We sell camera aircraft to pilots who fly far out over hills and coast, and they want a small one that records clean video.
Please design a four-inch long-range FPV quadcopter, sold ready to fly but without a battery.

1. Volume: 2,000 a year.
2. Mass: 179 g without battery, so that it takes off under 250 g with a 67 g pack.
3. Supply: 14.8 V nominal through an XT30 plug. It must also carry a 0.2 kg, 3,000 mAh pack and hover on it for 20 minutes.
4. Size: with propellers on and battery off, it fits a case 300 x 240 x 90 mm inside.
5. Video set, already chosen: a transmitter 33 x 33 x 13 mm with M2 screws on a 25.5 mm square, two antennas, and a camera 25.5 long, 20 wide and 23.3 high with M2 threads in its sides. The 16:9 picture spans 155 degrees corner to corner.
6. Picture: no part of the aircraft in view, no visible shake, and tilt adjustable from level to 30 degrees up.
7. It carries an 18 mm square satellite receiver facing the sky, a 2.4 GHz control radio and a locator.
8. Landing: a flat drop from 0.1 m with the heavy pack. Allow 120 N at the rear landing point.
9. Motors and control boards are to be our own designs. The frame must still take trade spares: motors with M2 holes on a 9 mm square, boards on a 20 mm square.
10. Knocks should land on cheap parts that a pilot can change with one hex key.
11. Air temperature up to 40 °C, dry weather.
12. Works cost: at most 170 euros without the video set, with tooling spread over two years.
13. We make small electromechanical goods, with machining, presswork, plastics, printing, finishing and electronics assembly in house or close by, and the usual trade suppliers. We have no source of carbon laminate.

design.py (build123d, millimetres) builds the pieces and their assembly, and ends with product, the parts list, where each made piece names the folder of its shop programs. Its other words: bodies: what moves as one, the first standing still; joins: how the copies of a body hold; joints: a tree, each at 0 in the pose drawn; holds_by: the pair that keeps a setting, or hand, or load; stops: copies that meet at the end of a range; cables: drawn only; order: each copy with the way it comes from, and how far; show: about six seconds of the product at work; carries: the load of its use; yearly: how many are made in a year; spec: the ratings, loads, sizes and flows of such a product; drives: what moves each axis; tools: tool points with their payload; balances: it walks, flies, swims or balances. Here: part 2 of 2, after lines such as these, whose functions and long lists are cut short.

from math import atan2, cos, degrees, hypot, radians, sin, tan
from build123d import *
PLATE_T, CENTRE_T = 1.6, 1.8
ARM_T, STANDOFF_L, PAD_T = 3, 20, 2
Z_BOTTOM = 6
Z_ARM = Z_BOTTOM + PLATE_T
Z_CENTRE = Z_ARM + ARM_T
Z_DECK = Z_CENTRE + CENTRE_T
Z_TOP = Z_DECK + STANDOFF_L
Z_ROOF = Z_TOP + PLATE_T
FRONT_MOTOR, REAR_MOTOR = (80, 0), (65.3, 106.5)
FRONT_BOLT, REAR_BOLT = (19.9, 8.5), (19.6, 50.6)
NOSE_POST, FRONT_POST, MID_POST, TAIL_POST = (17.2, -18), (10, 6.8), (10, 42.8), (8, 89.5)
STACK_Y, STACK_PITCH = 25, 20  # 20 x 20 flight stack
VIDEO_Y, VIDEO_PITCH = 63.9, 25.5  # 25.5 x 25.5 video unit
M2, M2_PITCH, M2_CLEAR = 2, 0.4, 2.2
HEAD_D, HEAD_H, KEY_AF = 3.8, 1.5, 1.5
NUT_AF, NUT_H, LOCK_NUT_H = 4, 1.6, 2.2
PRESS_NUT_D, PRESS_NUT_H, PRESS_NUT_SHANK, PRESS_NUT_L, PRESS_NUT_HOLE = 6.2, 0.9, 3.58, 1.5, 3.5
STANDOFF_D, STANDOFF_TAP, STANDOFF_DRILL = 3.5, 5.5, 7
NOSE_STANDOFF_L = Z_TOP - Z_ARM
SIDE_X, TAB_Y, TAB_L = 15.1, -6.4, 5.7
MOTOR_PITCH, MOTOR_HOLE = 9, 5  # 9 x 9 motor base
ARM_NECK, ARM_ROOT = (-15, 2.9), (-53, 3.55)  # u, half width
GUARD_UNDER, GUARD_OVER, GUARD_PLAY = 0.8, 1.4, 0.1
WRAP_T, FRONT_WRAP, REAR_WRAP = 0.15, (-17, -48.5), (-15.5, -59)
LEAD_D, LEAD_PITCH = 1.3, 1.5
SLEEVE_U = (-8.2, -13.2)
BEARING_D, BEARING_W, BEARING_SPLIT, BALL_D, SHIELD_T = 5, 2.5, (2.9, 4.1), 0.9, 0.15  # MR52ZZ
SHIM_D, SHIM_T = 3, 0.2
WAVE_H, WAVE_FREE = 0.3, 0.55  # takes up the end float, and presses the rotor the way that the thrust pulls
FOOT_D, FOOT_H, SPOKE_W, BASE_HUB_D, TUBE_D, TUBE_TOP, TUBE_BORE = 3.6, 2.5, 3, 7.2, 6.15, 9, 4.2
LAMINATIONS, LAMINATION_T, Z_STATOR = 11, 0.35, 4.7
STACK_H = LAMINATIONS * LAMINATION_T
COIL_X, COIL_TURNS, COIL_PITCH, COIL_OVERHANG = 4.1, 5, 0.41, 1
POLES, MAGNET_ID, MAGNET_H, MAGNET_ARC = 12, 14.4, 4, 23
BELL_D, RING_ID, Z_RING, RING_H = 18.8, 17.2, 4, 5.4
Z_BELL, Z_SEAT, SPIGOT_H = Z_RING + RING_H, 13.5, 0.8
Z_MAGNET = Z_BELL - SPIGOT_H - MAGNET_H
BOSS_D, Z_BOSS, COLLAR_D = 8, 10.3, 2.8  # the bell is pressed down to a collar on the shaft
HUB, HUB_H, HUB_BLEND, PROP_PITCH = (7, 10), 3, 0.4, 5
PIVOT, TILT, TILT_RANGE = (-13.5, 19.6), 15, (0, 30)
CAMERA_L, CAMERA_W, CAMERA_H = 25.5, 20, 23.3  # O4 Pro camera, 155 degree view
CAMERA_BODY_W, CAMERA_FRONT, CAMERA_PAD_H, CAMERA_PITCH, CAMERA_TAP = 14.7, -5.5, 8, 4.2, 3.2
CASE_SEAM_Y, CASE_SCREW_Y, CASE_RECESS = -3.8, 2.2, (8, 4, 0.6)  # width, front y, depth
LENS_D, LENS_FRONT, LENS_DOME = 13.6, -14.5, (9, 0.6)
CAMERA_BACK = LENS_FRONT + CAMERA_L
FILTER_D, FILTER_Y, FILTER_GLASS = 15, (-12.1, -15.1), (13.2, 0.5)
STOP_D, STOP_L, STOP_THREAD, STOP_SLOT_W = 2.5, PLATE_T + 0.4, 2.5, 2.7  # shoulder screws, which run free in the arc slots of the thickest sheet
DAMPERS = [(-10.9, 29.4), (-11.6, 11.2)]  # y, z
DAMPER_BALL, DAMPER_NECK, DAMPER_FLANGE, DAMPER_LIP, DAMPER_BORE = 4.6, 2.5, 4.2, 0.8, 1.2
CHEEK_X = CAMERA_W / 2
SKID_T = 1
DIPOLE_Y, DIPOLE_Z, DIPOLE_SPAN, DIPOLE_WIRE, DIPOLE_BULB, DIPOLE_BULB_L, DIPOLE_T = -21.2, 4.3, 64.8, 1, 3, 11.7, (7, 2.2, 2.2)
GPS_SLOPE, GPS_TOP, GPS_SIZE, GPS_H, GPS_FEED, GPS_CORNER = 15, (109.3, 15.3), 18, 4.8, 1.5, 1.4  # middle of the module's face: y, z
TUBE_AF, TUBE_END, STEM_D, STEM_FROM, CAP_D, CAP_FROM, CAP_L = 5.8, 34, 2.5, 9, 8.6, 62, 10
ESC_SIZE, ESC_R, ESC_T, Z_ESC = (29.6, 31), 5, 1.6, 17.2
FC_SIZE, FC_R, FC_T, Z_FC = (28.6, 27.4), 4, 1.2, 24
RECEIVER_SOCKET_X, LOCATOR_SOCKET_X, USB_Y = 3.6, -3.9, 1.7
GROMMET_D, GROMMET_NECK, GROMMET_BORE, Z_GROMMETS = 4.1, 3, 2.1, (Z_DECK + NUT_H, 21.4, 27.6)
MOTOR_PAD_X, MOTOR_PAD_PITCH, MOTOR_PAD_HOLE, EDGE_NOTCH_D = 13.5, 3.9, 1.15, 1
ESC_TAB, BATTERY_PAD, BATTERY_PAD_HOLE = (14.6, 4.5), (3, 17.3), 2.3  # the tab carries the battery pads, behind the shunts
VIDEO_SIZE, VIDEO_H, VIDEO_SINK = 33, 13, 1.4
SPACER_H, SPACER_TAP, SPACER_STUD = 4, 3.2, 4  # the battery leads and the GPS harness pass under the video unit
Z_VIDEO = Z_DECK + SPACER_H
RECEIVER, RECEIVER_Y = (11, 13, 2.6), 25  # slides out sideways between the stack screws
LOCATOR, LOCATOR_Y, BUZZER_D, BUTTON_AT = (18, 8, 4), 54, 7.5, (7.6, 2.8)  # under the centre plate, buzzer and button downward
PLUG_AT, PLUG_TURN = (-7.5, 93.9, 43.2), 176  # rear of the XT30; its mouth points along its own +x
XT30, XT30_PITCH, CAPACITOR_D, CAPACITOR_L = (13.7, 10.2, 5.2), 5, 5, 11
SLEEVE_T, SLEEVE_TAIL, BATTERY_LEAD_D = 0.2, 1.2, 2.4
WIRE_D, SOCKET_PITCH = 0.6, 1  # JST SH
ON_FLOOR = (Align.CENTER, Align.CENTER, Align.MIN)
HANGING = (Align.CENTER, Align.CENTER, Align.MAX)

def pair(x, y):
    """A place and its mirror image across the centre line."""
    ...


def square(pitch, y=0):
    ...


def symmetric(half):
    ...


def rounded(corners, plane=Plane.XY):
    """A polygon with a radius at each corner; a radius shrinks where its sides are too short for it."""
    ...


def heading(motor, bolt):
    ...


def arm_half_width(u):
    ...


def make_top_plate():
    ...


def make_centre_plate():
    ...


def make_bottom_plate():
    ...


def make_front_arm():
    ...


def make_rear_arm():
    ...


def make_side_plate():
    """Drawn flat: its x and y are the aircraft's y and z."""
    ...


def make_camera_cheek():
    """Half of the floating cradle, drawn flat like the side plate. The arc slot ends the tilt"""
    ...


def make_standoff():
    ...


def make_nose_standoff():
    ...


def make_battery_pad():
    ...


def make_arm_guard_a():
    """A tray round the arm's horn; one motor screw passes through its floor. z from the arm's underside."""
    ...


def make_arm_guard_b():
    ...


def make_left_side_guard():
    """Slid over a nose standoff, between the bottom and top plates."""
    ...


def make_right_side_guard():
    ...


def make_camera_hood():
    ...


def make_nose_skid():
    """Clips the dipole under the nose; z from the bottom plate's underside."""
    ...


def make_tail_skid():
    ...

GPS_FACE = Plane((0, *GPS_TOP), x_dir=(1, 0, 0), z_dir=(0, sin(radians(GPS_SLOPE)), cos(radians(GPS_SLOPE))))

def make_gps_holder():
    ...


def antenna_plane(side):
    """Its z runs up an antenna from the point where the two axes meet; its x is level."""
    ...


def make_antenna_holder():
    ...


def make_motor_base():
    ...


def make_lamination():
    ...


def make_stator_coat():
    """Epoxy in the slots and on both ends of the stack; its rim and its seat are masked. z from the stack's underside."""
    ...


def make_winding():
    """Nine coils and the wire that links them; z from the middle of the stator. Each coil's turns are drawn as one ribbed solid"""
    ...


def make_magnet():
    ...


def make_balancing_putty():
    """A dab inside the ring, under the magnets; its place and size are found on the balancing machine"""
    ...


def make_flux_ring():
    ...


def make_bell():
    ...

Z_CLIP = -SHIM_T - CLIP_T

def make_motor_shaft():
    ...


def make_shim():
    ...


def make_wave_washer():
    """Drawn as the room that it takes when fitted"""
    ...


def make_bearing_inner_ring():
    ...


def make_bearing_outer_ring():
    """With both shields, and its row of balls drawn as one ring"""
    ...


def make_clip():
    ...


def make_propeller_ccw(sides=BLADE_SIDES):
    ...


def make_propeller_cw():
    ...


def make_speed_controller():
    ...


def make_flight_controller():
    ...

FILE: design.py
# ================================================================ bought parts
def make_screw(length):
    with BuildPart() as screw:
        Cylinder(HEAD_D / 2, HEAD_H, align=ON_FLOOR)
        fillet(screw.faces().sort_by(Axis.Z)[-1].edges(), 0.25)
        Cylinder(M2 / 2, length, align=HANGING)
        chamfer(screw.faces().sort_by(Axis.Z)[0].edges(), 0.24)
        with BuildSketch(Plane.XY.offset(HEAD_H)):
            RegularPolygon(KEY_AF / 2, 6, major_radius=False)
        extrude(amount=-1.1, mode=Mode.SUBTRACT)
        with Locations((0, 0, HEAD_H)):
            Cone(KEY_AF / 2 - 0.05, KEY_AF / 2 + 0.3, 0.25, align=HANGING, mode=Mode.SUBTRACT)
    return screw.part


def make_stop_screw():
    with BuildPart() as screw:
        add(make_screw(STOP_L + STOP_THREAD))
        Cylinder(STOP_D / 2, STOP_L, align=HANGING)
    return screw.part


def make_nut(height=NUT_H):
    with BuildPart() as nut:
        with BuildSketch():
            RegularPolygon(NUT_AF / 2, 6, major_radius=False, rotation=0)
        extrude(amount=NUT_H)
        if height > NUT_H:
            Cylinder(HEAD_D / 2, height, align=ON_FLOOR)
            chamfer(nut.faces().sort_by(Axis.Z)[-1].edges(), 0.3)
        Hole(M2 / 2)
    return nut.part


def make_spacer():
    """Stays on the centre plate when the video unit is taken off."""
    with BuildPart() as spacer:
        with BuildSketch():
            RegularPolygon(NUT_AF / 2, 6, major_radius=False)
        extrude(amount=SPACER_H)
        Cylinder(M2 / 2, SPACER_STUD, align=HANGING)
        chamfer(spacer.faces().sort_by(Axis.Z)[0].edges(), 0.24)
        with Locations((0, 0, SPACER_H)):
            Hole(M2 / 2, SPACER_TAP)
    return spacer.part


def make_press_nut():
    with BuildPart() as nut:
        Cylinder(PRESS_NUT_D / 2, PRESS_NUT_H, align=ON_FLOOR)
        Cylinder(PRESS_NUT_SHANK / 2, PRESS_NUT_L, align=HANGING)
        Hole(M2 / 2)
    return nut.part


def make_grommet(foot, board_z, board_t, top):
    with BuildPart() as grommet:
        Cylinder(GROMMET_D / 2, top - foot, align=ON_FLOOR)
        with Locations((0, 0, board_z - foot)):
            Cylinder(GROMMET_D, board_t, align=ON_FLOOR, mode=Mode.SUBTRACT)
        Cylinder(GROMMET_NECK / 2, top - foot, align=ON_FLOOR)
        Hole(GROMMET_BORE / 2)
    return grommet.part


def make_damper():
    """z from the cheek's inner face outward."""
    gap = SIDE_X - CHEEK_X - PLATE_T
    length = gap + 2 * PLATE_T
    with BuildPart() as damper:
        with BuildSketch(Plane.XZ):
            with BuildLine():
                Polyline((1.7, PLATE_T), (DAMPER_NECK / 2, PLATE_T), (DAMPER_NECK / 2, 0), (DAMPER_FLANGE / 2, 0), (DAMPER_FLANGE / 2 - 0.3, -DAMPER_LIP),
                         (DAMPER_BORE / 2, -DAMPER_LIP), (DAMPER_BORE / 2, length + DAMPER_LIP), (DAMPER_FLANGE / 2 - 0.3, length + DAMPER_LIP),
                         (DAMPER_FLANGE / 2, length), (DAMPER_NECK / 2, length), (DAMPER_NECK / 2, PLATE_T + gap), (1.7, PLATE_T + gap))
                ThreePointArc((1.7, PLATE_T + gap), (DAMPER_BALL / 2, length / 2), (1.7, PLATE_T))
            make_face()
        revolve(axis=Axis.Z)
    return damper.part


def make_camera():
    with BuildPart() as camera:
        with BuildSketch(Plane.XZ.offset(-CAMERA_BACK)):
            RectangleRounded(CAMERA_BODY_W, CAMERA_H, 2)
        extrude(amount=CAMERA_BACK - CAMERA_FRONT)
        fillet(camera.faces().sort_by(Axis.Y)[-1].edges(), 1.5)
        fillet(camera.faces().sort_by(Axis.Y)[0].edges(), 0.5)
        with BuildSketch(Plane.XZ.offset(-CASE_SEAM_Y)):  # seam of the front cover
            Rectangle(CAMERA_W, 2 * CAMERA_H)
            RectangleRounded(CAMERA_BODY_W - 0.4, CAMERA_H - 0.4, 1.8, mode=Mode.SUBTRACT)
        extrude(amount=0.2, mode=Mode.SUBTRACT)
        with BuildSketch(Plane.YZ):
            with Locations((CAMERA_FRONT, 0)):
                RectangleRounded(CAMERA_BACK - CAMERA_FRONT - 2, CAMERA_PAD_H, 2, align=(Align.MIN, Align.CENTER))
        extrude(amount=CAMERA_W / 2, both=True)
        with BuildSketch(Plane.XZ.offset(-CAMERA_FRONT)):
            Circle(LENS_D / 2)
        extrude(amount=CAMERA_FRONT - LENS_FRONT)
        with BuildSketch():  # the front lens stands as high as its rim
            with BuildLine():
                dome = TangentArc((0, LENS_FRONT), (LENS_DOME[0] / 2, LENS_FRONT + LENS_DOME[1]), tangent=(1, 0))
                Polyline(dome @ 1, (LENS_D / 2 - 0.5, LENS_FRONT), (LENS_D / 2 - 0.5, LENS_FRONT - 1), (0, LENS_FRONT - 1), dome @ 0)
            make_face()
        revolve(axis=Axis.Y, mode=Mode.SUBTRACT)
        with Locations([Plane((side * CAMERA_W / 2, y, 0), z_dir=(side, 0, 0)) for side in (1, -1) for y in (0, CAMERA_PITCH)]):
            Hole(M2 / 2, CAMERA_TAP)
        with Locations((0, CASE_RECESS[1], CAMERA_H / 2)):
            Box(CASE_RECESS[0], CAMERA_L, CASE_RECESS[2], align=(Align.CENTER, Align.MIN, Align.MAX), mode=Mode.SUBTRACT)
        with BuildSketch(Plane.XY.offset(CAMERA_H / 2)):  # the case screw, sunk in the top
            with Locations((0, CASE_SCREW_Y)):
                Circle(1.1)
                Circle(0.85, mode=Mode.SUBTRACT)
                Rectangle(1.1, 0.25)
                Rectangle(0.25, 1.1)
        extrude(amount=-0.3, mode=Mode.SUBTRACT)
    return camera.part


def make_filter_frame():
    with BuildPart() as frame:
        with BuildSketch(Plane.XZ.offset(-FILTER_Y[0])):
            Circle(FILTER_D / 2)
            Circle(FILTER_GLASS[0] / 2, mode=Mode.SUBTRACT)
        extrude(amount=FILTER_Y[0] - FILTER_Y[1])
        with BuildSketch(Plane.XZ.offset(-FILTER_Y[0])):
            Circle(LENS_D / 2)
        extrude(amount=FILTER_Y[0] - LENS_FRONT, mode=Mode.SUBTRACT)
    return frame.part


def make_filter_glass():
    with BuildPart() as glass:
        with BuildSketch(Plane.XZ.offset(-FILTER_Y[1] - 0.05)):
            Circle(FILTER_GLASS[0] / 2)
        extrude(amount=-FILTER_GLASS[1])
    return glass.part


def make_video_unit():
    with BuildPart() as unit:
        with BuildSketch():
            RectangleRounded(VIDEO_SIZE, VIDEO_SIZE, 2.5)
        extrude(amount=VIDEO_H)
        fillet(unit.faces().sort_by(Axis.Z)[-1].edges() + unit.faces().sort_by(Axis.Z)[0].edges(), 1)
        with BuildSketch(Plane.XY.offset(VIDEO_H / 2 - 2)):  # seam of the two case halves
            Rectangle(2 * VIDEO_SIZE, 2 * VIDEO_SIZE)
            RectangleRounded(VIDEO_SIZE - 0.5, VIDEO_SIZE - 0.5, 2.25, mode=Mode.SUBTRACT)
        extrude(amount=0.3, mode=Mode.SUBTRACT)
        with Locations([(x, y, VIDEO_H) for x, y in square(VIDEO_PITCH)]):
            CounterBoreHole(M2_CLEAR / 2, HEAD_D / 2 + 0.15, VIDEO_SINK)
        with BuildSketch(Plane.YZ.offset(VIDEO_SIZE / 2)):  # USB-C socket and card slot
            with Locations((4.5, 7)):
                SlotOverall(8.4, 2.6)
            with Locations((-4, 2.4)):
                Rectangle(11.5, 1)
        extrude(amount=-5, mode=Mode.SUBTRACT)
        with BuildSketch(Plane.XZ.offset(VIDEO_SIZE / 2)):  # sockets of the harness and the camera's coax
            with Locations((-4, 7)):
                Rectangle(7, 2)
            with Locations((0, 10.6)):
                Rectangle(6, 2)
        extrude(amount=-3, mode=Mode.SUBTRACT)
        with Locations([Plane((x, VIDEO_SIZE / 2, 8), z_dir=(0, 1, 0)) for x in (5, -5)]):  # antenna sockets
            Hole(1.1, 2)
    return unit.part


def make_antenna():
    with BuildPart() as antenna:
        with Locations((0, 0, CAP_FROM)):
            Cylinder(CAP_D / 2, CAP_L, align=ON_FLOOR)
        fillet(antenna.faces().sort_by(Axis.Z)[0].edges(), 1.2)
        chamfer(antenna.faces().sort_by(Axis.Z)[-1].edges(), 0.2)
        with Locations((0, 0, CAP_FROM + CAP_L)), PolarLocations(CAP_D / 2, 4, 30):
            Box(0.8, 1.4, 1.2, mode=Mode.SUBTRACT)
        with Locations((0, 0, STEM_FROM)):
            Cylinder(STEM_D / 2, CAP_FROM - STEM_FROM, align=ON_FLOOR)
    return antenna.part


def make_gps():
    """Ceramic patch over its board and shield; z from the patch's face."""
    with BuildPart() as gps:
        with BuildSketch():
            Rectangle(GPS_SIZE - 0.6, GPS_SIZE - 0.6)
            chamfer(vertices(), GPS_CORNER)
        extrude(amount=-2)
        chamfer(gps.faces().sort_by(Axis.Z)[-1].edges(), 0.3)
        with BuildSketch(Plane.XY.offset(-2)):
            Rectangle(GPS_SIZE, GPS_SIZE)
            chamfer(vertices(), GPS_CORNER)
        extrude(amount=2 - GPS_H)
        with Locations((0, -GPS_FEED)):
            Cone(1.8, 1.2, 0.5, align=ON_FLOOR)
        with Locations((0, -GPS_SIZE / 2, -3.6)):
            Box(5, 5, 1.4, mode=Mode.SUBTRACT)
    return gps.part


def make_receiver():
    with BuildPart() as receiver:
        Box(*RECEIVER, align=ON_FLOOR)
        fillet(receiver.edges().filter_by(Axis.Y), 0.8)
    return receiver.part


def make_locator():
    with BuildPart() as locator:
        Box(*LOCATOR, align=ON_FLOOR)
        fillet(locator.edges().filter_by(Axis.Z), 1)
        with Locations((-4, 0, LOCATOR[2])):
            Cylinder(BUZZER_D / 2, 3.5, align=ON_FLOOR)
        with Locations((-4, 0, LOCATOR[2] + 3.5)):
            Hole(0.8, 1.5)
        with Locations((*BUTTON_AT, LOCATOR[2])):
            Cylinder(0.9, 0.8, align=ON_FLOOR)
    return locator.part


def make_dipole():
    tip, r = DIPOLE_SPAN / 2, DIPOLE_BULB / 2
    with BuildPart() as dipole:
        with BuildSketch():
            with BuildLine():
                Polyline((tip, 0), (0, 0), (0, DIPOLE_WIRE / 2), (tip - DIPOLE_BULB_L, DIPOLE_WIRE / 2), (tip - DIPOLE_BULB_L + 0.5, 0.85))
                flank = TangentArc((tip - r, r), (tip - DIPOLE_BULB_L + 0.5, 0.85), tangent=(-1, 0))
                TangentArc(flank @ 0, (tip, 0), tangent=(1, 0))
            make_face()
        revolve(axis=Axis.X)
        mirror(about=Plane.YZ)
        with Locations((0, 0, -DIPOLE_WIRE / 2)):
            Box(*DIPOLE_T, align=ON_FLOOR)
    return dipole.part


def wrap_section(u, grow):
    half, top = arm_half_width(u) + 0.02 + grow, LEAD_D + 0.1 + grow
    side = [(half, -ARM_T - 0.02 - grow, 0.02 + grow), (half, 0.15 + grow, 0.3), (LEAD_PITCH + LEAD_D / 2 + grow, top, 0.7),
            (LEAD_PITCH * 0.7, top, 0.5), (LEAD_PITCH / 2, top - 0.2, 0.3), (LEAD_PITCH * 0.3, top, 0.5)]
    return rounded(symmetric(side), Plane.YZ.offset(u))


def make_wrap(ends):
    """Tape round an arm and its three leads; z from the arm's top."""
    stations = [ends[0], *([ARM_ROOT[0]] if ends[1] < ARM_ROOT[0] else []), ends[1]]
    with BuildPart() as wrap:
        loft([wrap_section(u, WRAP_T) for u in stations], ruled=True)
        loft([wrap_section(u, 0) for u in stations], ruled=True, mode=Mode.SUBTRACT)
    return wrap.part


def make_lead_sleeve():
    with BuildPart() as sleeve:
        with BuildSketch(Plane.YZ.offset(SLEEVE_U[1])):
            with Locations((0, LEAD_D / 2 + 0.25)):
                SlotOverall(2 * LEAD_PITCH + LEAD_D + 0.5, LEAD_D + 0.5)
                SlotOverall(2 * LEAD_PITCH + LEAD_D + 0.1, LEAD_D + 0.1, mode=Mode.SUBTRACT)
        extrude(amount=SLEEVE_U[0] - SLEEVE_U[1])
    return sleeve.part


def make_battery_plug():
    """XT30 plug with 2 mm pins 5 apart."""
    with BuildPart() as plug:
        with BuildSketch(Plane.YZ):
            RectangleRounded(*XT30[1:], 1.8)
        extrude(amount=XT30[0])
        with BuildSketch(Plane.YZ.offset(XT30[0])):
            RectangleRounded(XT30[1] - 1.2, XT30[2] - 1.2, 1.2)
            with GridLocations(XT30_PITCH, 0, 2, 1):
                Circle(1, mode=Mode.SUBTRACT)
        extrude(amount=-6, mode=Mode.SUBTRACT)
    return plug.part


Z_CAPACITOR = (XT30[2] + CAPACITOR_D) / 2


def make_capacitor():
    with BuildPart() as can:
        with BuildSketch(Plane.YZ.offset(XT30[0] - CAPACITOR_L)):
            with Locations((0, Z_CAPACITOR)):
                Circle(CAPACITOR_D / 2)
        extrude(amount=CAPACITOR_L)
        fillet(can.edges().filter_by(GeomType.CIRCLE), 0.4)
    return can.part


def sleeve_section(x, grow, top):
    half, low = XT30[1] / 2 + grow, -XT30[2] / 2 - grow
    return rounded(symmetric([(half, low, 1.8 + grow), (half, XT30[2] / 2 - 0.3, 1.8 + grow), (CAPACITOR_D * 0.38 + grow * 0.7, top + grow, CAPACITOR_D / 2 + grow)]), Plane.YZ.offset(x))


def make_plug_sleeve():
    high, shoulder = Z_CAPACITOR + CAPACITOR_D / 2, XT30[0] - CAPACITOR_L
    with BuildPart() as sleeve:
        for grow, mode in ((SLEEVE_T, Mode.ADD), (0, Mode.SUBTRACT)):
            loft([sleeve_section(-SLEEVE_TAIL - grow, grow - 0.7, XT30[2] / 2 + 0.9), sleeve_section(0, grow, XT30[2] / 2 + 1.8), sleeve_section(shoulder - 0.2, grow, high),
                  sleeve_section(XT30[0] + 0.3, grow, high)], ruled=True, mode=mode)
        with BuildSketch(Plane.YZ):
            with GridLocations(XT30_PITCH, 0, 2, 1):
                Circle(BATTERY_LEAD_D / 2 + 0.1)
        extrude(amount=-2 * SLEEVE_TAIL, mode=Mode.SUBTRACT)
    return sleeve.part

# ================================================================ places
UNDER = Rot(180, 0, 0)
UPRIGHT = Location(Plane.YZ)
FRONT_ANGLE, REAR_ANGLE = heading(FRONT_MOTOR, FRONT_BOLT), heading(REAR_MOTOR, REAR_BOLT)
ROTORS = {"front left": (FRONT_MOTOR, 1, FRONT_ANGLE), "front right": (FRONT_MOTOR, -1, 180 - FRONT_ANGLE),
          "rear right": (REAR_MOTOR, -1, 180 - REAR_ANGLE), "rear left": (REAR_MOTOR, 1, REAR_ANGLE)}
AXES = [Pos(side * x, y, Z_CENTRE) for (x, y), side, _ in ROTORS.values()]
MOUNTS = [at * Rot(0, 0, angle) for at, (_, _, angle) in zip(AXES, ROTORS.values())]
SPIN = [1, -1, 1, -1]  # anticlockwise from above; also the side to which each arm's horn turns
CAMERA = Pos(0, *PIVOT) * Rot(-TILT, 0, 0)
PLUG = Pos(*PLUG_AT) * Rot(0, 0, PLUG_TURN)
SIDES = (1, -1)
GUARD_SCREWS = [m * Pos(MOTOR_PITCH / 2, -s * MOTOR_PITCH / 2, -ARM_T - GUARD_UNDER) * UNDER for m, s in zip(MOUNTS, SPIN)]
MOTOR_SCREWS = [m * Pos(u, v, -ARM_T) * UNDER for m, s in zip(MOUNTS, SPIN) for u, v in square(MOTOR_PITCH) if (u, v) != (MOTOR_PITCH / 2, -s * MOTOR_PITCH / 2)]
BOLTS = pair(*FRONT_BOLT) + pair(*REAR_BOLT)
POSTS = pair(*FRONT_POST) + pair(*MID_POST) + pair(*TAIL_POST)
STACK, VIDEO = square(STACK_PITCH, STACK_Y), square(VIDEO_PITCH, VIDEO_Y)

if __name__ == "__main__":
    front_arm, rear_arm, side_plate, cheek = make_front_arm(), make_rear_arm(), make_side_plate(), make_camera_cheek()
    post, nose_post, guard_a, guard_b = make_standoff(), make_nose_standoff(), make_arm_guard_a(), make_arm_guard_b()
    base, lamination, winding, magnet = make_motor_base(), make_lamination(), make_winding(), make_magnet()
    flux_ring, bell, shaft, clip = make_flux_ring(), make_bell(), make_motor_shaft(), make_clip()
    outer, inner = make_bearing_outer_ring(), make_bearing_inner_ring()
    shim, wave_washer, coat, putty = make_shim(), make_wave_washer(), make_stator_coat(), make_balancing_putty()
    spacer, stop_screw = make_spacer(), make_stop_screw()
    ccw, cw, antenna, damper = make_propeller_ccw(), make_propeller_cw(), make_antenna(), make_damper()
    screw = {length: make_screw(length) for length in (4, 5, 6, 7, 10, 14, 20)}
    nut, lock_nut, press_nut, lead_sleeve = make_nut(), make_nut(LOCK_NUT_H), make_press_nut(), make_lead_sleeve()
    low_grommet, high_grommet = make_grommet(Z_GROMMETS[0], Z_ESC, ESC_T, Z_GROMMETS[1]), make_grommet(Z_GROMMETS[1], Z_FC, FC_T, Z_GROMMETS[2])
    front_wrap, rear_wrap = make_wrap(FRONT_WRAP), make_wrap(REAR_WRAP)
    lying = [Pos(0, 0, -ARM_T), UNDER]  # a right arm is a left one turned over
    assembly = Compound(children=[
        Pos(0, 0, Z_CENTRE) * make_centre_plate(),  # Centre plate-1
        Pos(0, 0, Z_BOTTOM) * make_bottom_plate(),  # Bottom plate-1
        Pos(0, 0, Z_TOP) * make_top_plate(),  # Top plate-1
        *[m * way * front_arm for m, way in zip(MOUNTS[:2], lying)],  # Front arm
        *[m * way * rear_arm for m, way in zip(MOUNTS[2:], lying[::-1])],  # Rear arm
        *[Pos(x, 0, 0) * UPRIGHT * side_plate for x in (SIDE_X, -SIDE_X - PLATE_T)],  # Side plate
        *[Pos(x, 0, 0) * UPRIGHT * cheek for x in (CHEEK_X, -CHEEK_X - PLATE_T)],  # Camera cheek
        *[Pos(x, y, Z_DECK) * post for x, y in POSTS],  # Standoff
        *[Pos(x, y, Z_ARM) * nose_post for x, y in pair(*NOSE_POST)],  # Nose standoff
        Pos(0, 0, Z_ROOF) * make_battery_pad(),  # Battery pad-1
        *[m * Pos(0, 0, -ARM_T) * guard_a for m in MOUNTS[0::2]],  # Arm guard A
        *[m * Pos(0, 0, -ARM_T) * guard_b for m in MOUNTS[1::2]],  # Arm guard B
        Pos(0, 0, 0) * make_left_side_guard(),  # Left side guard-1
        Pos(0, 0, 0) * make_right_side_guard(),  # Right side guard-1
        Pos(0, 0, Z_BOTTOM) * make_nose_skid(),  # Nose skid-1
        Pos(0, 0, 0) * make_tail_skid(),  # Tail skid-1
        Pos(0, 0, 0) * make_gps_holder(),  # GPS holder-1
        Pos(0, 0, 0) * make_antenna_holder(),  # Antenna holder-1
        *[m * base for m in MOUNTS],  # Motor base
        *[m * Pos(0, 0, Z_STATOR + k * LAMINATION_T) * lamination for m in MOUNTS for k in range(LAMINATIONS)],  # Stator lamination
        *[m * Pos(0, 0, Z_STATOR) * coat for m in MOUNTS],  # Stator coat
        *[m * Pos(0, 0, Z_STATOR + STACK_H / 2) * winding for m in MOUNTS],  # Motor winding
        *[at * Pos(0, 0, z) * outer for at in AXES for z in (0, TUBE_TOP - BEARING_W)],  # Bearing outer ring
        *[at * Pos(0, 0, z) * inner for at in AXES for z in (0, TUBE_TOP - BEARING_W)],  # Bearing inner ring
        *[at * shaft for at in AXES],  # Motor shaft
        *[at * bell for at in AXES],  # Bell
        *[at * Pos(0, 0, Z_RING) * flux_ring for at in AXES],  # Flux ring
        *[at * Rot(0, 0, k * 360 / POLES) * Pos(0, 0, Z_MAGNET) * magnet for at in AXES for k in range(POLES)],  # Magnet
        *[at * putty for at in AXES],  # Balancing putty
        *[at * Pos(0, 0, TUBE_TOP) * wave_washer for at in AXES],  # Wave washer
        *[at * Pos(0, 0, -SHIM_T) * shim for at in AXES],  # Shim
        *[at * Pos(0, 0, Z_CLIP) * clip for at in AXES],  # Clip
        *[at * Pos(0, 0, Z_SEAT) * ccw for at in AXES[0::2]],  # Propeller CCW
        *[at * Pos(0, 0, Z_SEAT) * cw for at in AXES[1::2]],  # Propeller CW
        *[at * Pos(0, s * PROP_PITCH / 2, Z_SEAT + HUB_H) * screw[6] for at in AXES for s in SIDES],  # Propeller screw
        *[at * screw[5] for at in MOTOR_SCREWS],  # Motor screw
        *[at * screw[6] for at in GUARD_SCREWS],  # Guard screw
        *[m * lead_sleeve for m in MOUNTS],  # Lead sleeve
        *[m * front_wrap for m in MOUNTS[:2]],  # Front wrap
        *[m * rear_wrap for m in MOUNTS[2:]],  # Rear wrap
        *[Pos(x, y, Z_DECK) * press_nut for x, y in BOLTS],  # Press nut
        *[Pos(x, y, Z_BOTTOM) * UNDER * screw[7] for x, y in BOLTS],  # Arm screw
        *[Pos(x, y, Z_BOTTOM) * UNDER * screw[10] for x, y in POSTS[:4]],  # Root screw
        *[Pos(x, y, Z_BOTTOM - SKID_T) * UNDER * screw[6] for x, y in pair(*NOSE_POST)],  # Skid screw
        *[Pos(x, y, Z_CENTRE - SKID_T) * UNDER * screw[6] for x, y in POSTS[4:]],  # Skid screw
        *[Pos(x, y, Z_ROOF) * screw[6] for x, y in POSTS + pair(*NOSE_POST)],  # Top screw
        *[Pos(x, y, Z_CENTRE) * UNDER * screw[20] for x, y in STACK],  # Stack screw
        *[Pos(x, y, Z_DECK) * nut for x, y in STACK],  # Nut
        *[Pos(x, y, Z_GROMMETS[0]) * low_grommet for x, y in STACK],  # Lower grommet
        *[Pos(x, y, Z_GROMMETS[1]) * high_grommet for x, y in STACK],  # Upper grommet
        *[Pos(x, y, Z_GROMMETS[2]) * lock_nut for x, y in STACK],  # Lock nut
        Pos(0, STACK_Y, Z_ESC) * make_speed_controller(),  # Speed controller-1
        Pos(0, STACK_Y, Z_FC) * make_flight_controller(),  # Flight controller-1
        Pos(0, VIDEO_Y, Z_VIDEO) * make_video_unit(),  # Video unit-1
        *[Pos(x, y, Z_DECK) * spacer for x, y in VIDEO],  # Spacer
        *[Pos(x, y, Z_VIDEO + VIDEO_H - VIDEO_SINK) * screw[14] for x, y in VIDEO],  # Video screw
        *[Pos(x, y, Z_CENTRE - NUT_H) * nut for x, y in VIDEO],  # Nut
        *[Location(antenna_plane(side)) * antenna for side in SIDES],  # Video antenna
        *[Pos(side * CHEEK_X, y, z) * Rot(0, side * 90, 0) * damper for side in SIDES for y, z in DAMPERS],  # Damping ball
        CAMERA * make_camera(),  # Camera-1
        CAMERA * make_filter_frame(),  # Filter frame-1
        CAMERA * make_filter_glass(),  # Filter glass-1
        CAMERA * make_camera_hood(),  # Camera hood-1
        *[CAMERA * Pos(side * (CHEEK_X + PLATE_T), 0, 0) * Rot(0, side * 90, 0) * screw[4] for side in SIDES],  # Camera screw
        *[CAMERA * Pos(side * (CHEEK_X + STOP_L), CAMERA_PITCH, 0) * Rot(0, side * 90, 0) * stop_screw for side in SIDES],  # Stop screw
        Location(GPS_FACE) * make_gps(),  # GPS module-1
        Pos(0, RECEIVER_Y, Z_ARM) * make_receiver(),  # Receiver-1
        Pos(0, DIPOLE_Y, DIPOLE_Z) * make_dipole(),  # Dipole-1
        Pos(0, LOCATOR_Y, Z_CENTRE) * UNDER * make_locator(),  # Locator-1
        PLUG * make_battery_plug(),  # Battery plug-1
        PLUG * make_capacitor(),  # Capacitor-1
        PLUG * make_plug_sleeve(),  # Plug sleeve-1
    ])


# ================================================================ the product
def copies(name, first, last=None):
    """Copies first to last of a piece, or copies 1 to first."""
    return [f"{name}-{k}" for k in (range(1, first + 1) if last is None else range(first, last + 1))]


def of_motor(name, motor, each):
    return copies(name, (motor - 1) * each + 1, motor * each)


def made(name, material, finish, **more):
    return {name: {"folder": name.lower().replace(" ", "_"), "material": material, "finish": finish, **more}}


def bought(name, what, material, finish, grams, **more):
    return {name: {"bought": what, "material": material, "finish": finish, "grams": grams, **more}}


def thread(male, start, end):
    return {"male": male, "d": M2, "pitch": M2_PITCH, "from": list(start), "to": list(end)}


def screws(name, length, finish="stainless steel"):
    what = f"low-head socket cap screw M2x{length} with nylon locking patch"
    return bought(name, what, "stainless steel 304", finish, round(0.11 + 0.02 * length, 2), threads=[thread(True, (0, 0, 0), (0, 0, -length))])


def tapped_ends(length):
    return [thread(False, (0, 0, 0), (0, 0, STANDOFF_TAP)), thread(False, (0, 0, length), (0, 0, length - STANDOFF_TAP))]


def put(names, way=None, travel=None, **more):
    return {"put": [names] if isinstance(names, str) else names, **({"from": list(way), "travel": travel} if way else {}), **more}


def lead(d, finish, points, first_body="frame"):
    """A cable through points, heading at each from the one before to the one after."""
    points = [Vector(p) for p in points]
    ways = [(points[min(k + 1, len(points) - 1)] - p).normalized() + (p - points[k - 1]).normalized() if 0 < k < len(points) - 1
            else points[1] - p if k == 0 else p - points[-2] for k, p in enumerate(points)]
    return {"d": d, "finish": finish, "through": [[first_body if k == 0 else "frame", list(p), list(w.normalized())] for k, (p, w) in enumerate(zip(points, ways))]}


def harness(colours, points, between=WIRE_D + 0.05):
    """Wires side by side along x: at the sockets' pitch near both ends, and closer between."""
    pitches = [SOCKET_PITCH if min(k, len(points) - 1 - k) < 2 else between for k in range(len(points))]
    return [lead(WIRE_D, WIRE_COLOURS[colour], [Vector(p) + Vector((n - (len(colours.split()) - 1) / 2) * pitch, 0, 0) for p, pitch in zip(points, pitches)])
            for n, colour in enumerate(colours.split())]


def at(place, x, y, z):
    return (place * Pos(x, y, z)).position


def motor_leads(motor):
    """Three leads from the winding, along the arm, to their pads under the speed controller's edge."""
    front, side = motor < 2, list(ROTORS.values())[motor][1]
    wrap_end = (FRONT_WRAP if front else REAR_WRAP)[1]
    leads = []
    for k in range(3):
        v, low = (k - 1) * LEAD_PITCH * side, LEAD_D / 2 + 0.05
        along = [(-4.3, v, Z_STATOR - COIL_OVERHANG), (-5.5, v, 2.1), (-7, v, 1.2), (SLEEVE_U[0] - 0.8, v, low + 0.2), (SLEEVE_U[1], v, low + 0.2), (-17, v, low), (-32, v, low),
                 (wrap_end + 2, v, low), (wrap_end, v, low)]
        pad_y = STACK_Y + (k - 2.5 if front else k + 0.5) * MOTOR_PAD_PITCH
        free = (FRONT_LEADS if front else REAR_LEADS)[k] + [(MOTOR_PAD_X, pad_y, Z_ESC - LEAD_D / 2)]
        leads.append(lead(LEAD_D, BLACK_WIRE, [at(MOUNTS[motor], *p) for p in along] + [(side * x, y, z) for x, y, z in free]))
    return leads


def motor_steps(m):
    bearing = lambda k: [f"Bearing outer ring-{k}", f"Bearing inner ring-{k}"]
    return [
        {"group": f"core {m}", "steps": [*[put(sheet, UP, 8) for sheet in of_motor("Stator lamination", m, LAMINATIONS)],  # stacked on a mandrel with the tube's flat
                                         put(f"Stator coat-{m}", in_place="poured"), put(f"Motor winding-{m}", in_place="wound")]},
        {"group": f"stator {m}", "steps": [put(f"Motor base-{m}"), put(bearing(2 * m - 1), DOWN, 5), put(bearing(2 * m), UP, 5), put(f"@core {m}", UP, 8)]},
        {"group": f"rotor {m}", "steps": [put(f"Bell-{m}"), put(f"Motor shaft-{m}", DOWN, 10), put(f"Flux ring-{m}", DOWN, 15), put(of_motor("Magnet", m, POLES), DOWN, 15),
                                          put(f"Balancing putty-{m}", in_place="poured"), put(f"Wave washer-{m}", DOWN, 12)]},
        {"group": f"motor {m}", "steps": [put(f"@stator {m}"), put(f"@rotor {m}", UP, 14), put(f"Shim-{m}", DOWN, 3), put(f"Clip-{m}", (-1, 0, 0), 10)]}]


UP, DOWN, LEFT, RIGHT = (0, 0, 1), (0, 0, -1), (1, 0, 0), (-1, 0, 0)
AHEAD = (0, -cos(radians(TILT)), sin(radians(TILT)))
MOTORS = (1, 2, 3, 4)
PROPELLERS = ["Propeller CCW-1", "Propeller CW-1", "Propeller CCW-2", "Propeller CW-2"]
ARMS = copies("Front arm", 2) + copies("Rear arm", 2)
WRAPS = copies("Front wrap", 2) + copies("Rear wrap", 2)
LAMINATE, ALLOY = ("FR4", "#2c2c2d plastic"), ("aluminium 7075-T6", "#2c2c2d anodised aluminium")
TPU, BLACK_WIRE = ("TPU", "#2a2a29 plastic"), "black rubber"
WIRE_COLOURS = {"red": "#a3182b rubber", "black": BLACK_WIRE, "white": "#f2f2ee plastic", "yellow": "#d8cf8a rubber"}
FRONT_LEADS = [[(27, 6.8, 12.1), (23.2, 10.8, 13.9), (18, 14.4, 15.6)], [(27.2, 8.4, 12.1), (23.6, 12.5, 13.8), (18, 17, 15.6)], [(27.5, 10, 12.1), (24, 14.2, 13.6), (18, 19.8, 15.6)]]
REAR_LEADS = [[(25.4, 55.3, 12.9), (22.8, 50, 14.3), (17, 34, 15.5)], [(24.2, 56.3, 12.9), (21.4, 52, 14.4), (16.4, 37.5, 15.6)], [(23.2, 57.4, 12.9), (20.2, 53.4, 14.4), (15.6, 41.5, 15.7)]]
BATTERY_WAY = [(3, 49, 14.4), (3, 62, 14), (3, 70, 13.8), (3, 75.5, 13.9), (3, 80.2, 15.1), (2.6, 83.2, 18.3), (2.2, 85.2, 23)]
BATTERY_RISE = [(1, "red", [(2.4, 87.3, 29), (2.5, 89.2, 35), (-0.2, 93.2, 40.6)]), (-1, "black", [(-0.9, 86.8, 29), (-0.1, 88.2, 34.2), (-0.8, 89.6, 38.6), (-3.2, 90.7, 41.7)])]
CAPACITOR_LEAD = [(XT30[0] - CAPACITOR_L, 1, Z_CAPACITOR), (1.3, 1.2, 4.2), (0, 1.8, 3.1), (-0.5, 2.3, 2), (-0.4, XT30_PITCH / 2, BATTERY_LEAD_D / 2 - 0.1)]
SOCKET_Z, SOCKET_INSET = 1.5, 0.6
Z_UNDER_FC, Z_ON_FC = Z_FC - SOCKET_Z, Z_FC + FC_T + SOCKET_Z
FC_FRONT, FC_REAR = (STACK_Y + end * (FC_SIZE[1] / 2 - SOCKET_INSET) for end in (-1, 1))
FULL_VOLTS = 16.8
# 22 turns a tooth at 9 uWb give 2750 rpm/V and 0.22 ohm between leads: 8 W at the rated current
TORQUE_PER_AMPERE, RATED_AMPERES, PEAK_AMPERES, FREE_RPM = 0.0035, 6, 10, 40700  # 2750 rpm/V on 14.8 V

product = {
    "name": "Four-inch long-range FPV quadcopter",
    "yearly": 2000,
    "balances": True,
    "pieces": {
        **made("Centre plate", *ALLOY), **made("Bottom plate", *LAMINATE), **made("Top plate", *LAMINATE), **made("Side plate", *LAMINATE), **made("Camera cheek", *LAMINATE),
        **made("Front arm", *ALLOY), **made("Rear arm", *ALLOY),
        **made("Standoff", "aluminium 6061-T6", "#3a3a3c anodised aluminium", threads=tapped_ends(STANDOFF_L)),
        **made("Nose standoff", "aluminium 6061-T6", "#3a3a3c anodised aluminium", threads=tapped_ends(NOSE_STANDOFF_L)),
        **made("Battery pad", "rubber", "#333334 rubber"),
        **made("Arm guard A", *TPU), **made("Arm guard B", *TPU), **made("Left side guard", *TPU), **made("Right side guard", *TPU), **made("Camera hood", *TPU),
        **made("Nose skid", *TPU), **made("Tail skid", *TPU), **made("GPS holder", *TPU), **made("Antenna holder", *TPU),
        **made("Motor base", "aluminium 7075-T6", "aluminium", threads=[thread(False, (x, y, 0), (x, y, FOOT_H)) for x, y in square(MOTOR_PITCH)]),
        **made("Bell", "aluminium 7075-T6", "aluminium", threads=[thread(False, (x, y, Z_SEAT), (x, y, Z_BOSS)) for x, y in pair(PROP_PITCH / 2, 0) + [(0, s * PROP_PITCH / 2) for s in SIDES]]),
        **made("Flux ring", "mild steel S235", "nickel"),
        **made("Motor shaft", "stainless steel 420", "stainless steel"),
        **made("Stator lamination", "electrical steel M270-35A", "blackened steel"),
        **made("Propeller CCW", "PC", "#8e9094 plastic"), **made("Propeller CW", "PC", "#8e9094 plastic"),
        **made("Speed controller", "FR4", "white plastic"), **made("Flight controller", "FR4", "white plastic"),
        **bought("Motor winding", "brushless motor winding, enamelled copper wire 0.25 mm class 200, 22 turns a tooth, delta, 2750 rpm/V", "copper", "copper", 1.5),  # the wire is bought, and wound on the stator
        **bought("Stator coat", "insulating epoxy resin, fused on at 0.12 mm", "epoxy resin", "#27392b plastic", 0.06),
        **bought("Balancing putty", "two-part epoxy resin putty for balancing", "epoxy resin", "#2f5fa8 plastic", 0.005),
        **bought("Magnet", "brushless motor arc magnet N50SH 4 x 3.2 x 1.4", "neodymium", "nickel", 0.13),  # north and south face inward by turns
        **bought("Bearing outer ring", "shielded ball bearing MR52ZZ 2x5x2.5", "bearing steel 100Cr6", "steel", 0.14),
        **bought("Bearing inner ring", "shielded ball bearing MR52ZZ 2x5x2.5", "bearing steel 100Cr6", "steel", 0.06),
        **bought("Shim", "shim washer 2x3x0.2", "brass C260", "brass", 0.006),
        **bought("Wave washer", f"three-turn wave washer 2.1 x 2.9 x 0.07, free height {WAVE_FREE}, 2 N at {WAVE_H}", "stainless spring steel 301", "stainless steel", 0.005),
        "Clip": {"bought": "DIN6799 1.5"},
        **screws("Propeller screw", 6), **screws("Motor screw", 5), **screws("Guard screw", 6),
        **screws("Arm screw", 7), **screws("Root screw", 10), **screws("Skid screw", 6),
        **screws("Top screw", 6), **screws("Stack screw", 20), **screws("Video screw", 14, "blackened steel"), **screws("Camera screw", 4, "blackened steel"),
        **bought("Stop screw", f"shoulder screw M2, shoulder {STOP_D} x {STOP_L:.1f}, with nylon locking patch", "stainless steel 304", "blackened steel", 0.22,
                 threads=[thread(True, (0, 0, -STOP_L), (0, 0, -STOP_L - STOP_THREAD))]),
        "Nut": {"bought": "ISO4032 M2"}, "Lock nut": {"bought": "ISO10511 M2"},
        **bought("Press nut", "hardened knurled press nut M2, flange 6.2", "stainless steel 420", "stainless steel", 0.27, threads=[thread(False, (0, 0, PRESS_NUT_H), (0, 0, -PRESS_NUT_L))]),
        **bought("Spacer", "male-female hexagon spacer M2 x 4 + 4 with nylon locking patch", "aluminium 6061-T6", "#3a3a3c anodised aluminium", 0.16,
                 threads=[thread(True, (0, 0, 0), (0, 0, -SPACER_STUD)), thread(False, (0, 0, SPACER_H), (0, 0, SPACER_H - SPACER_TAP))]),
        **bought("Lower grommet", "silicone stack grommet M2 for a 1.6 mm board", "silicone", "#f2f2ee plastic", 0.07),
        **bought("Upper grommet", "silicone stack grommet M2 for a 1.2 mm board", "silicone", "#f2f2ee plastic", 0.06),
        **bought("Damping ball", "silicone camera damping ball 4.6 mm", "silicone", "black rubber", 0.08),
        **bought("Lead sleeve", "heat-shrink sleeve 3.5 mm", "rubber", "black rubber", 0.02),
        **bought("Front wrap", "adhesive cloth tape", "fabric", "#6c6c6c plastic", 0.15), **bought("Rear wrap", "adhesive cloth tape", "fabric", "#6c6c6c plastic", 0.2),
        **bought("Video unit", "O4 Pro digital video transmitter, 7.4-26.4 V", "aluminium 6061-T6", "#29292a paint", 15.6),
        **bought("Camera", "camera module of the video transmitter, 1/1.3 inch, 20 mm mount", "aluminium 6061-T6", "#2d2e31 paint", 16.4,
                 threads=[thread(False, (s * CAMERA_W / 2, y, 0), (s * (CAMERA_W / 2 - CAMERA_TAP), y, 0)) for s in SIDES for y in (0, CAMERA_PITCH)]),
        **bought("Filter frame", "push-on ND filter 15 mm", "aluminium 6061-T6", "black paint", 0.6), **bought("Filter glass", "push-on ND filter 15 mm", "glass", "clear", 0.25),
        **bought("Video antenna", "5.8 GHz antenna with coax lead", "ABS", "#2e2e2e plastic", 2.1),
        **bought("GPS module", "M10 GPS module 18 x 18, 5 V", "ceramic", "#141414 plastic", 4.5),
        **bought("Receiver", "2.4 GHz radio receiver in a sleeve, 5 V", "FR4", "black plastic", 0.9),
        **bought("Dipole", "2.4 GHz T dipole antenna with coax lead", "PVC", "black plastic", 0.8),
        **bought("Locator", "locator buzzer 100 dB with LED and protected cell, 5 V", "FR4", "black plastic", 2.7),
        **bought("Battery plug", "XT30 battery plug, 30 A for a minute", "PA6", "yellow plastic", 1),
        **bought("Capacitor", "conductive-polymer electrolytic capacitor 100 uF 25 V, 35 milliohm, 2.5 A ripple", "aluminium 1050-H14", "black plastic", 0.5),
        **bought("Plug sleeve", "heat-shrink sleeve 12 mm", "rubber", "#111111 plastic", 0.2),
    },
    "bodies": {
        "frame": ["Centre plate-1"],  # with the camera's cheeks, which float a few tenths on their damping balls
        **{f"{name} rotor": [f"Bell-{m}", f"Flux ring-{m}", f"Motor shaft-{m}", f"Wave washer-{m}", f"Shim-{m}", f"Clip-{m}", f"Balancing putty-{m}", PROPELLERS[m - 1],
                             *of_motor("Magnet", m, POLES), *of_motor("Bearing inner ring", m, 2), *of_motor("Propeller screw", m, 2)] for m, name in zip(MOTORS, ROTORS)},
        "camera": ["Camera-1", "Filter frame-1", "Filter glass-1", "Camera hood-1", *copies("Camera screw", 2), *copies("Stop screw", 2)],
    },
    "joins": [
        *[[nut, "Centre plate-1", "press"] for nut in copies("Press nut", 4)],
        *[[sheet, f"Motor base-{m}", "glue"] for m in MOTORS for sheet in of_motor("Stator lamination", m, LAMINATIONS)],
        *[[f"Stator coat-{m}", f"Stator lamination-{m * LAMINATIONS}", "glue"] for m in MOTORS], *[[f"Motor winding-{m}", f"Stator coat-{m}", "tie"] for m in MOTORS],
        *[[race, f"Motor base-{m}", "press"] for m in MOTORS for race in of_motor("Bearing outer ring", m, 2)],
        # each magnet is glued to the ring and into its pocket, which also locks the ring on the bell
        *[[pole, f"{piece}-{m}", "glue"] for m in MOTORS for pole in of_motor("Magnet", m, POLES) for piece in ("Flux ring", "Bell")],
        *[[f"{piece}-{m}", f"Bell-{m}", "press"] for m in MOTORS for piece in ("Motor shaft", "Flux ring")],
        *[[f"Balancing putty-{m}", f"Flux ring-{m}", "glue"] for m in MOTORS],
        *[[f"Clip-{m}", f"Motor shaft-{m}", "snap"] for m in MOTORS],
        *[[tape, arm_copy, "glue"] for tape, arm_copy in zip(WRAPS, ARMS)],  # self-adhesive
        ["Battery pad-1", "Top plate-1", "glue"], ["Receiver-1", "Bottom plate-1", "glue"], ["Locator-1", "Centre plate-1", "glue"],  # double-sided tape
        ["Dipole-1", "Nose skid-1", "press"], ["GPS module-1", "GPS holder-1", "press"], ["Filter frame-1", "Camera-1", "press"], ["Camera hood-1", "Camera-1", "press"],
        # the filter is pushed on, and grips the lens by a soft liner that isn't drawn
        *[[holder, tail_post, "press"] for holder in ("GPS holder-1", "Antenna holder-1") for tail_post in copies("Standoff", 5, 6)],
        ["Left side guard-1", "Nose standoff-1", "press"], ["Right side guard-1", "Nose standoff-2", "press"],
        *[[aerial, "Antenna holder-1", "press"] for aerial in copies("Video antenna", 2)],
        *[[f"Damping ball-{k}", f"{plate}-{(k + 1) // 2}", "snap"] for k in (1, 2, 3, 4) for plate in ("Side plate", "Camera cheek")],  # soft flanges pulled through
        ["Capacitor-1", "Battery plug-1", "solder"], ["Plug sleeve-1", "Battery plug-1", "press"],  # soldered by its two leads, and the sleeve is shrunk on
    ],
    "joints": [
        *[{"name": name, "type": "hinge", "on": "frame", "moves": f"{name} rotor", "at": list(place.position), "axis": [0, 0, spin]} for name, place, spin in zip(ROTORS, AXES, SPIN)],
        {"name": "camera tilt", "type": "hinge", "on": "frame", "moves": "camera", "at": [0, *PIVOT], "axis": [-1, 0, 0], "range": [end - TILT for end in TILT_RANGE],
         "holds_by": ["Camera cheek-1", "Camera-1"]},
    ],
    "stops": [{"joint": "camera tilt", "at": end - TILT, "between": ["Stop screw-1", "Camera cheek-1"]} for end in TILT_RANGE],
    "drives": [{"joint": name, "by": [f"Motor winding-{m}", f"Magnet-{m * POLES}"], "rated": TORQUE_PER_AMPERE * RATED_AMPERES, "peak": TORQUE_PER_AMPERE * PEAK_AMPERES,
                "speed": FREE_RPM * 6, "brake": False} for m, name in zip(MOTORS, ROTORS)],
    "tools": [{"on": "Battery pad-1", "at": [0, 42, Z_ROOF + PAD_T], "payload_kg": 0.2}],  # the 3000 mAh pack
    # Rails
    #   battery  14.0-17.4 V, 3 to 5 A in hover: XT30 plug with its capacitor, 18 AWG red and black leads, speed controller's rear pads and 0.5 milliohm shunt;
    #            all bridges trip at 40 A, and the flight controller turns the throttle down to hold 30 A
    #   board harness 2 A, on two contacts a pole: 1.1 A at most, with the pack down at 12 V
    #   10 V, 1 A drawn from a 2 A converter on the flight controller: video unit, and through it the camera
    #   5 V, 0.5 A drawn from a 2 A converter on the flight controller: receiver, GPS, locator, and the 3.3 V regulator for processor and sensors;
    #            on the bench USB feeds this rail alone, and a diode at the converter's inlet keeps it off the battery rail
    # Loads and inputs
    #   each motor, 10 A peak: three half bridges of the speed controller, three 26 AWG leads; commutated by comparing back-EMF with a star point,
    #            braked electrically, and switched off when the crossings stop
    #   a thermistor beside each motor's bridges: by the hottest, the flight controller stops motors that haven't yet lifted the aircraft,
    #            and in the air warns the pilot and caps the throttle above hover
    #   throttle signals, with rpm and bridge temperature sent back on the same wires, and the battery current: board harness.  Receiver: port 2.  Video unit: port 3.  GPS: port 5.  Locator: buzzer output
    #   stop: the radio's arming switch, or loss of the link, stops all four motors; unplugging isolates
    "cables": [
        *[wire for motor in range(4) for wire in motor_leads(motor)],
        *[lead(BATTERY_LEAD_D, WIRE_COLOURS[colour], [(s * BATTERY_PAD[0], STACK_Y + BATTERY_PAD[1], Z_ESC - BATTERY_LEAD_D / 2), *[(s * x, y, z) for x, y, z in BATTERY_WAY], *rise,
                                                      *[at(PLUG, x, -s * XT30_PITCH / 2, 0) for x in (-1, 0)]]) for s, colour, rise in BATTERY_RISE],
        *[lead(0.5, "tin", [at(PLUG, x, s * y, z) for x, y, z in CAPACITOR_LEAD]) for s in SIDES],
        *harness("yellow white white white white red red black black", [  # speed controller to flight controller
            (0, STACK_Y - ESC_SIZE[1] / 2 + 1, Z_ESC - SOCKET_Z), (0, 9, Z_ESC - SOCKET_Z), (0, 6.6, 16.7), (0, 5.6, 19.1), (0, 6.6, 21.5), (0, 9, Z_UNDER_FC),
            (0, FC_FRONT, Z_UNDER_FC)], SOCKET_PITCH),
        *harness("red black white white black yellow", [  # flight controller to video unit
            (0, FC_REAR, Z_UNDER_FC), (-0.3, 39.8, Z_UNDER_FC), (-2.2, 42.8, 22.9), (-3.9, 46, Z_VIDEO + 7), (-4, 50.3, Z_VIDEO + 7)]),
        *harness("yellow white black red", [  # flight controller to GPS
            (0, FC_REAR, Z_ON_FC), (0.2, 39.2, Z_ON_FC), (1.6, 43.4, 25.6), (2.4, 45.9, 22), (1, 46.2, 17.4), (0, 48.6, 14.8), (0, 66, 14.4), (0, 86, 15), (0, 96, 15),
            GPS_FACE.from_local_coords((0, 2.3 - GPS_SIZE / 2, -3.6))]),
        *harness("red black white yellow", [  # receiver to flight controller
            (2.5, RECEIVER_Y - RECEIVER[1] / 2, 9.1), (2.6, 13, 9.1), (2.8, 6.4, 9.1), (3, 3.8, 10.1), (3.2, 2.8, 12.6), (4, 3.2, 21), (3.8, 5, 25.2),
            (RECEIVER_SOCKET_X, 9, Z_ON_FC), (RECEIVER_SOCKET_X, FC_FRONT, Z_ON_FC)]),
        *harness("red black yellow", [  # locator to flight controller
            (-2.5, LOCATOR_Y - LOCATOR[1] / 2, 9.1), (-2.5, 46, 9.1), (-5, 39, 9.1), (-6.8, 32, 9.1), (-6.8, 18, 9.1), (-4.6, 12, 9.1), (-3.6, 6.4, 9.1), (-3.6, 3.8, 10.1),
            (-3.7, 2.8, 12.6), (-4, 3.2, 21), (-3.9, 5, 25.2), (LOCATOR_SOCKET_X, 9, Z_ON_FC), (LOCATOR_SOCKET_X, FC_FRONT, Z_ON_FC)]),
        lead(1.1, BLACK_WIRE, [(0, DIPOLE_Y + DIPOLE_T[1] / 2, 4.7), (0, -15.5, 4.5), (0, -10, 3.4), (0, -3, 3.9), (0, 5, 4.9), (-0.4, 10.5, 6.9), (-1.2, 14.5, 8.8), (-1.5, RECEIVER_Y - RECEIVER[1] / 2, 9)]),  # dipole coax
        lead(1.6, BLACK_WIRE, [at(CAMERA, 0, CAMERA_BACK, 2), (0, -0.6, 18.5), (0, 2.6, 19.3), (0, 4.8, 21.5), (0, 6.5, 28.3), (0, 8, 30.1), (0, 10.2, 31.1), (0, 16.1, 30.9), (0, 20.5, 28.5),
                               (-2, 24.2, 27.1), (-3.1, 28, 27.7), (-2.1, 31.1, 28.9), (3.4, 35.3, 30.4), (5, 38.4, 29.6), (4.6, 41.6, 28.3), (1.1, 46.2, 27.1), (0.5, 48, 27),
                               (0.5, 50.3, Z_VIDEO + 10.6)], "camera"),  # camera coax, with slack for the whole tilt; it leaves 3.5 free for a battery strap under the top plate
        *[lead(1.1, BLACK_WIRE, [antenna_plane(s).from_local_coords((0, 0, STEM_FROM)), antenna_plane(s).from_local_coords((0, 0, 5)), (s * 2.8, 90.6, 25.9), (s * 4.9, 85.5, 24.6),
                                 (s * 5, 81, Z_VIDEO + 8), (s * 5, 78.5, Z_VIDEO + 8)]) for s in SIDES],  # antenna coax
    ],

    "order": [
        put("Bottom plate-1"), put("Receiver-1", UP, 5), put(copies("Root screw", 4), DOWN, 12), put(copies("Arm screw", 4), DOWN, 9),  # on a flat jig, which carries the screws' heads
        *[put(arm_copy, UP, 10) for arm_copy in ARMS],  # each over its two screws
        {"group": "deck", "steps": [put("Centre plate-1"), put(copies("Press nut", 4), UP, 5), put(copies("Stack screw", 4), DOWN, 22), put(copies("Nut", 4), UP, 20),
                                    put(copies("Spacer", 4), UP, 6), put(copies("Nut", 5, 8), DOWN, 5)]},
        put("@deck", UP, 8), put(copies("Standoff", 4), UP, 6), put("Locator-1", DOWN, 8),
        put("Tail skid-1", DOWN, 5), put(copies("Skid screw", 3, 4), DOWN, 12), put(copies("Standoff", 5, 6), UP, 6),
        {"group": "nose", "steps": [put("Nose skid-1"), put("Dipole-1", UP, 5)]}, put("@nose", DOWN, 5), put(copies("Skid screw", 2), DOWN, 8), put(copies("Nose standoff", 2), UP, 10),
        put(copies("Arm guard A", 2) + copies("Arm guard B", 2), DOWN, 6),
        *[step for m in MOTORS for step in (*motor_steps(m), put(f"@motor {m}", UP, 8))],
        put(copies("Motor screw", 12) + copies("Guard screw", 4), DOWN, 8),
        {"group": "speed controller", "steps": [put("Speed controller-1"), put(copies("Lower grommet", 4), DOWN, 6)]}, put("@speed controller", UP, 22),
        put(copies("Lead sleeve", 4), in_place="threaded"), put(WRAPS, in_place="wound"),
        {"group": "flight controller", "steps": [put("Flight controller-1"), put(copies("Upper grommet", 4), DOWN, 6)]}, put("@flight controller", UP, 14), put(copies("Lock nut", 4), UP, 6),
        put("Video unit-1", UP, 20), put(copies("Video screw", 4), UP, 16),
        {"group": "camera", "steps": [
            put("Camera-1"), put("Camera hood-1", AHEAD, 12), put(["Filter frame-1", "Filter glass-1"], AHEAD, 6),
            *[step for k, way in ((1, LEFT), (2, RIGHT)) for step in (
                put(f"Camera cheek-{k}", way, 5), put([f"Camera screw-{k}", f"Stop screw-{k}"], way, 6), put(of_motor("Damping ball", k, 2), way, 5), put(f"Side plate-{k}", way, 5))]]},
        put("@camera", UP, 30), put(["Left side guard-1", "Right side guard-1"], UP, 28),
        {"group": "gps", "steps": [put("GPS holder-1"), put("GPS module-1", GPS_FACE.z_dir, 7)]}, put("@gps", UP, 28), put("Antenna holder-1", UP, 6),
        *[put(f"Video antenna-{k}", antenna_plane(s).z_dir, 28) for k, s in zip((1, 2), SIDES)],
        put("Top plate-1", UP, 20), put(copies("Top screw", 8), UP, 8), put("Battery pad-1", UP, 5),
        {"group": "plug", "steps": [put("Battery plug-1"), put("Capacitor-1", UP, 5), put("Plug sleeve-1", -PLUG.x_axis.direction, 16)]}, put("@plug", RIGHT, 15),
        put(PROPELLERS, UP, 8), put(copies("Propeller screw", 8), UP, 8),
    ],
    "show": [
        {"move": {"camera tilt": TILT_RANGE[0] - TILT}, "seconds": 0.7}, {"move": {"camera tilt": TILT_RANGE[1] - TILT}, "seconds": 1},
        {"move": {name: 360 for name in ROTORS}, "seconds": 1.3}, {"move": {name: 3240 for name in ROTORS}, "seconds": 3, "steady": True},
    ],
    "carries": [{"on": ["Battery pad-1"], "newtons": 9}],  # the heavy pack under full thrust
    "spec": {
        "grams": 179, "volts": 14.8,
        "mates": [["Centre plate-1", "holes 20"], ["Centre plate-1", "holes 25.5"], ["Front arm-1", "holes 9"]],
        "loads": [{"on": f"Motor base-{m}", "newtons": 4.4, "way": [0, 0, 1]} for m in (1, 3)]  # a rotor's full thrust
                 + [{"on": "Tail skid-1", "newtons": 120, "way": [0, 0, 1]}],  # a flat drop from 0.1 m with the heavy pack
    },
}
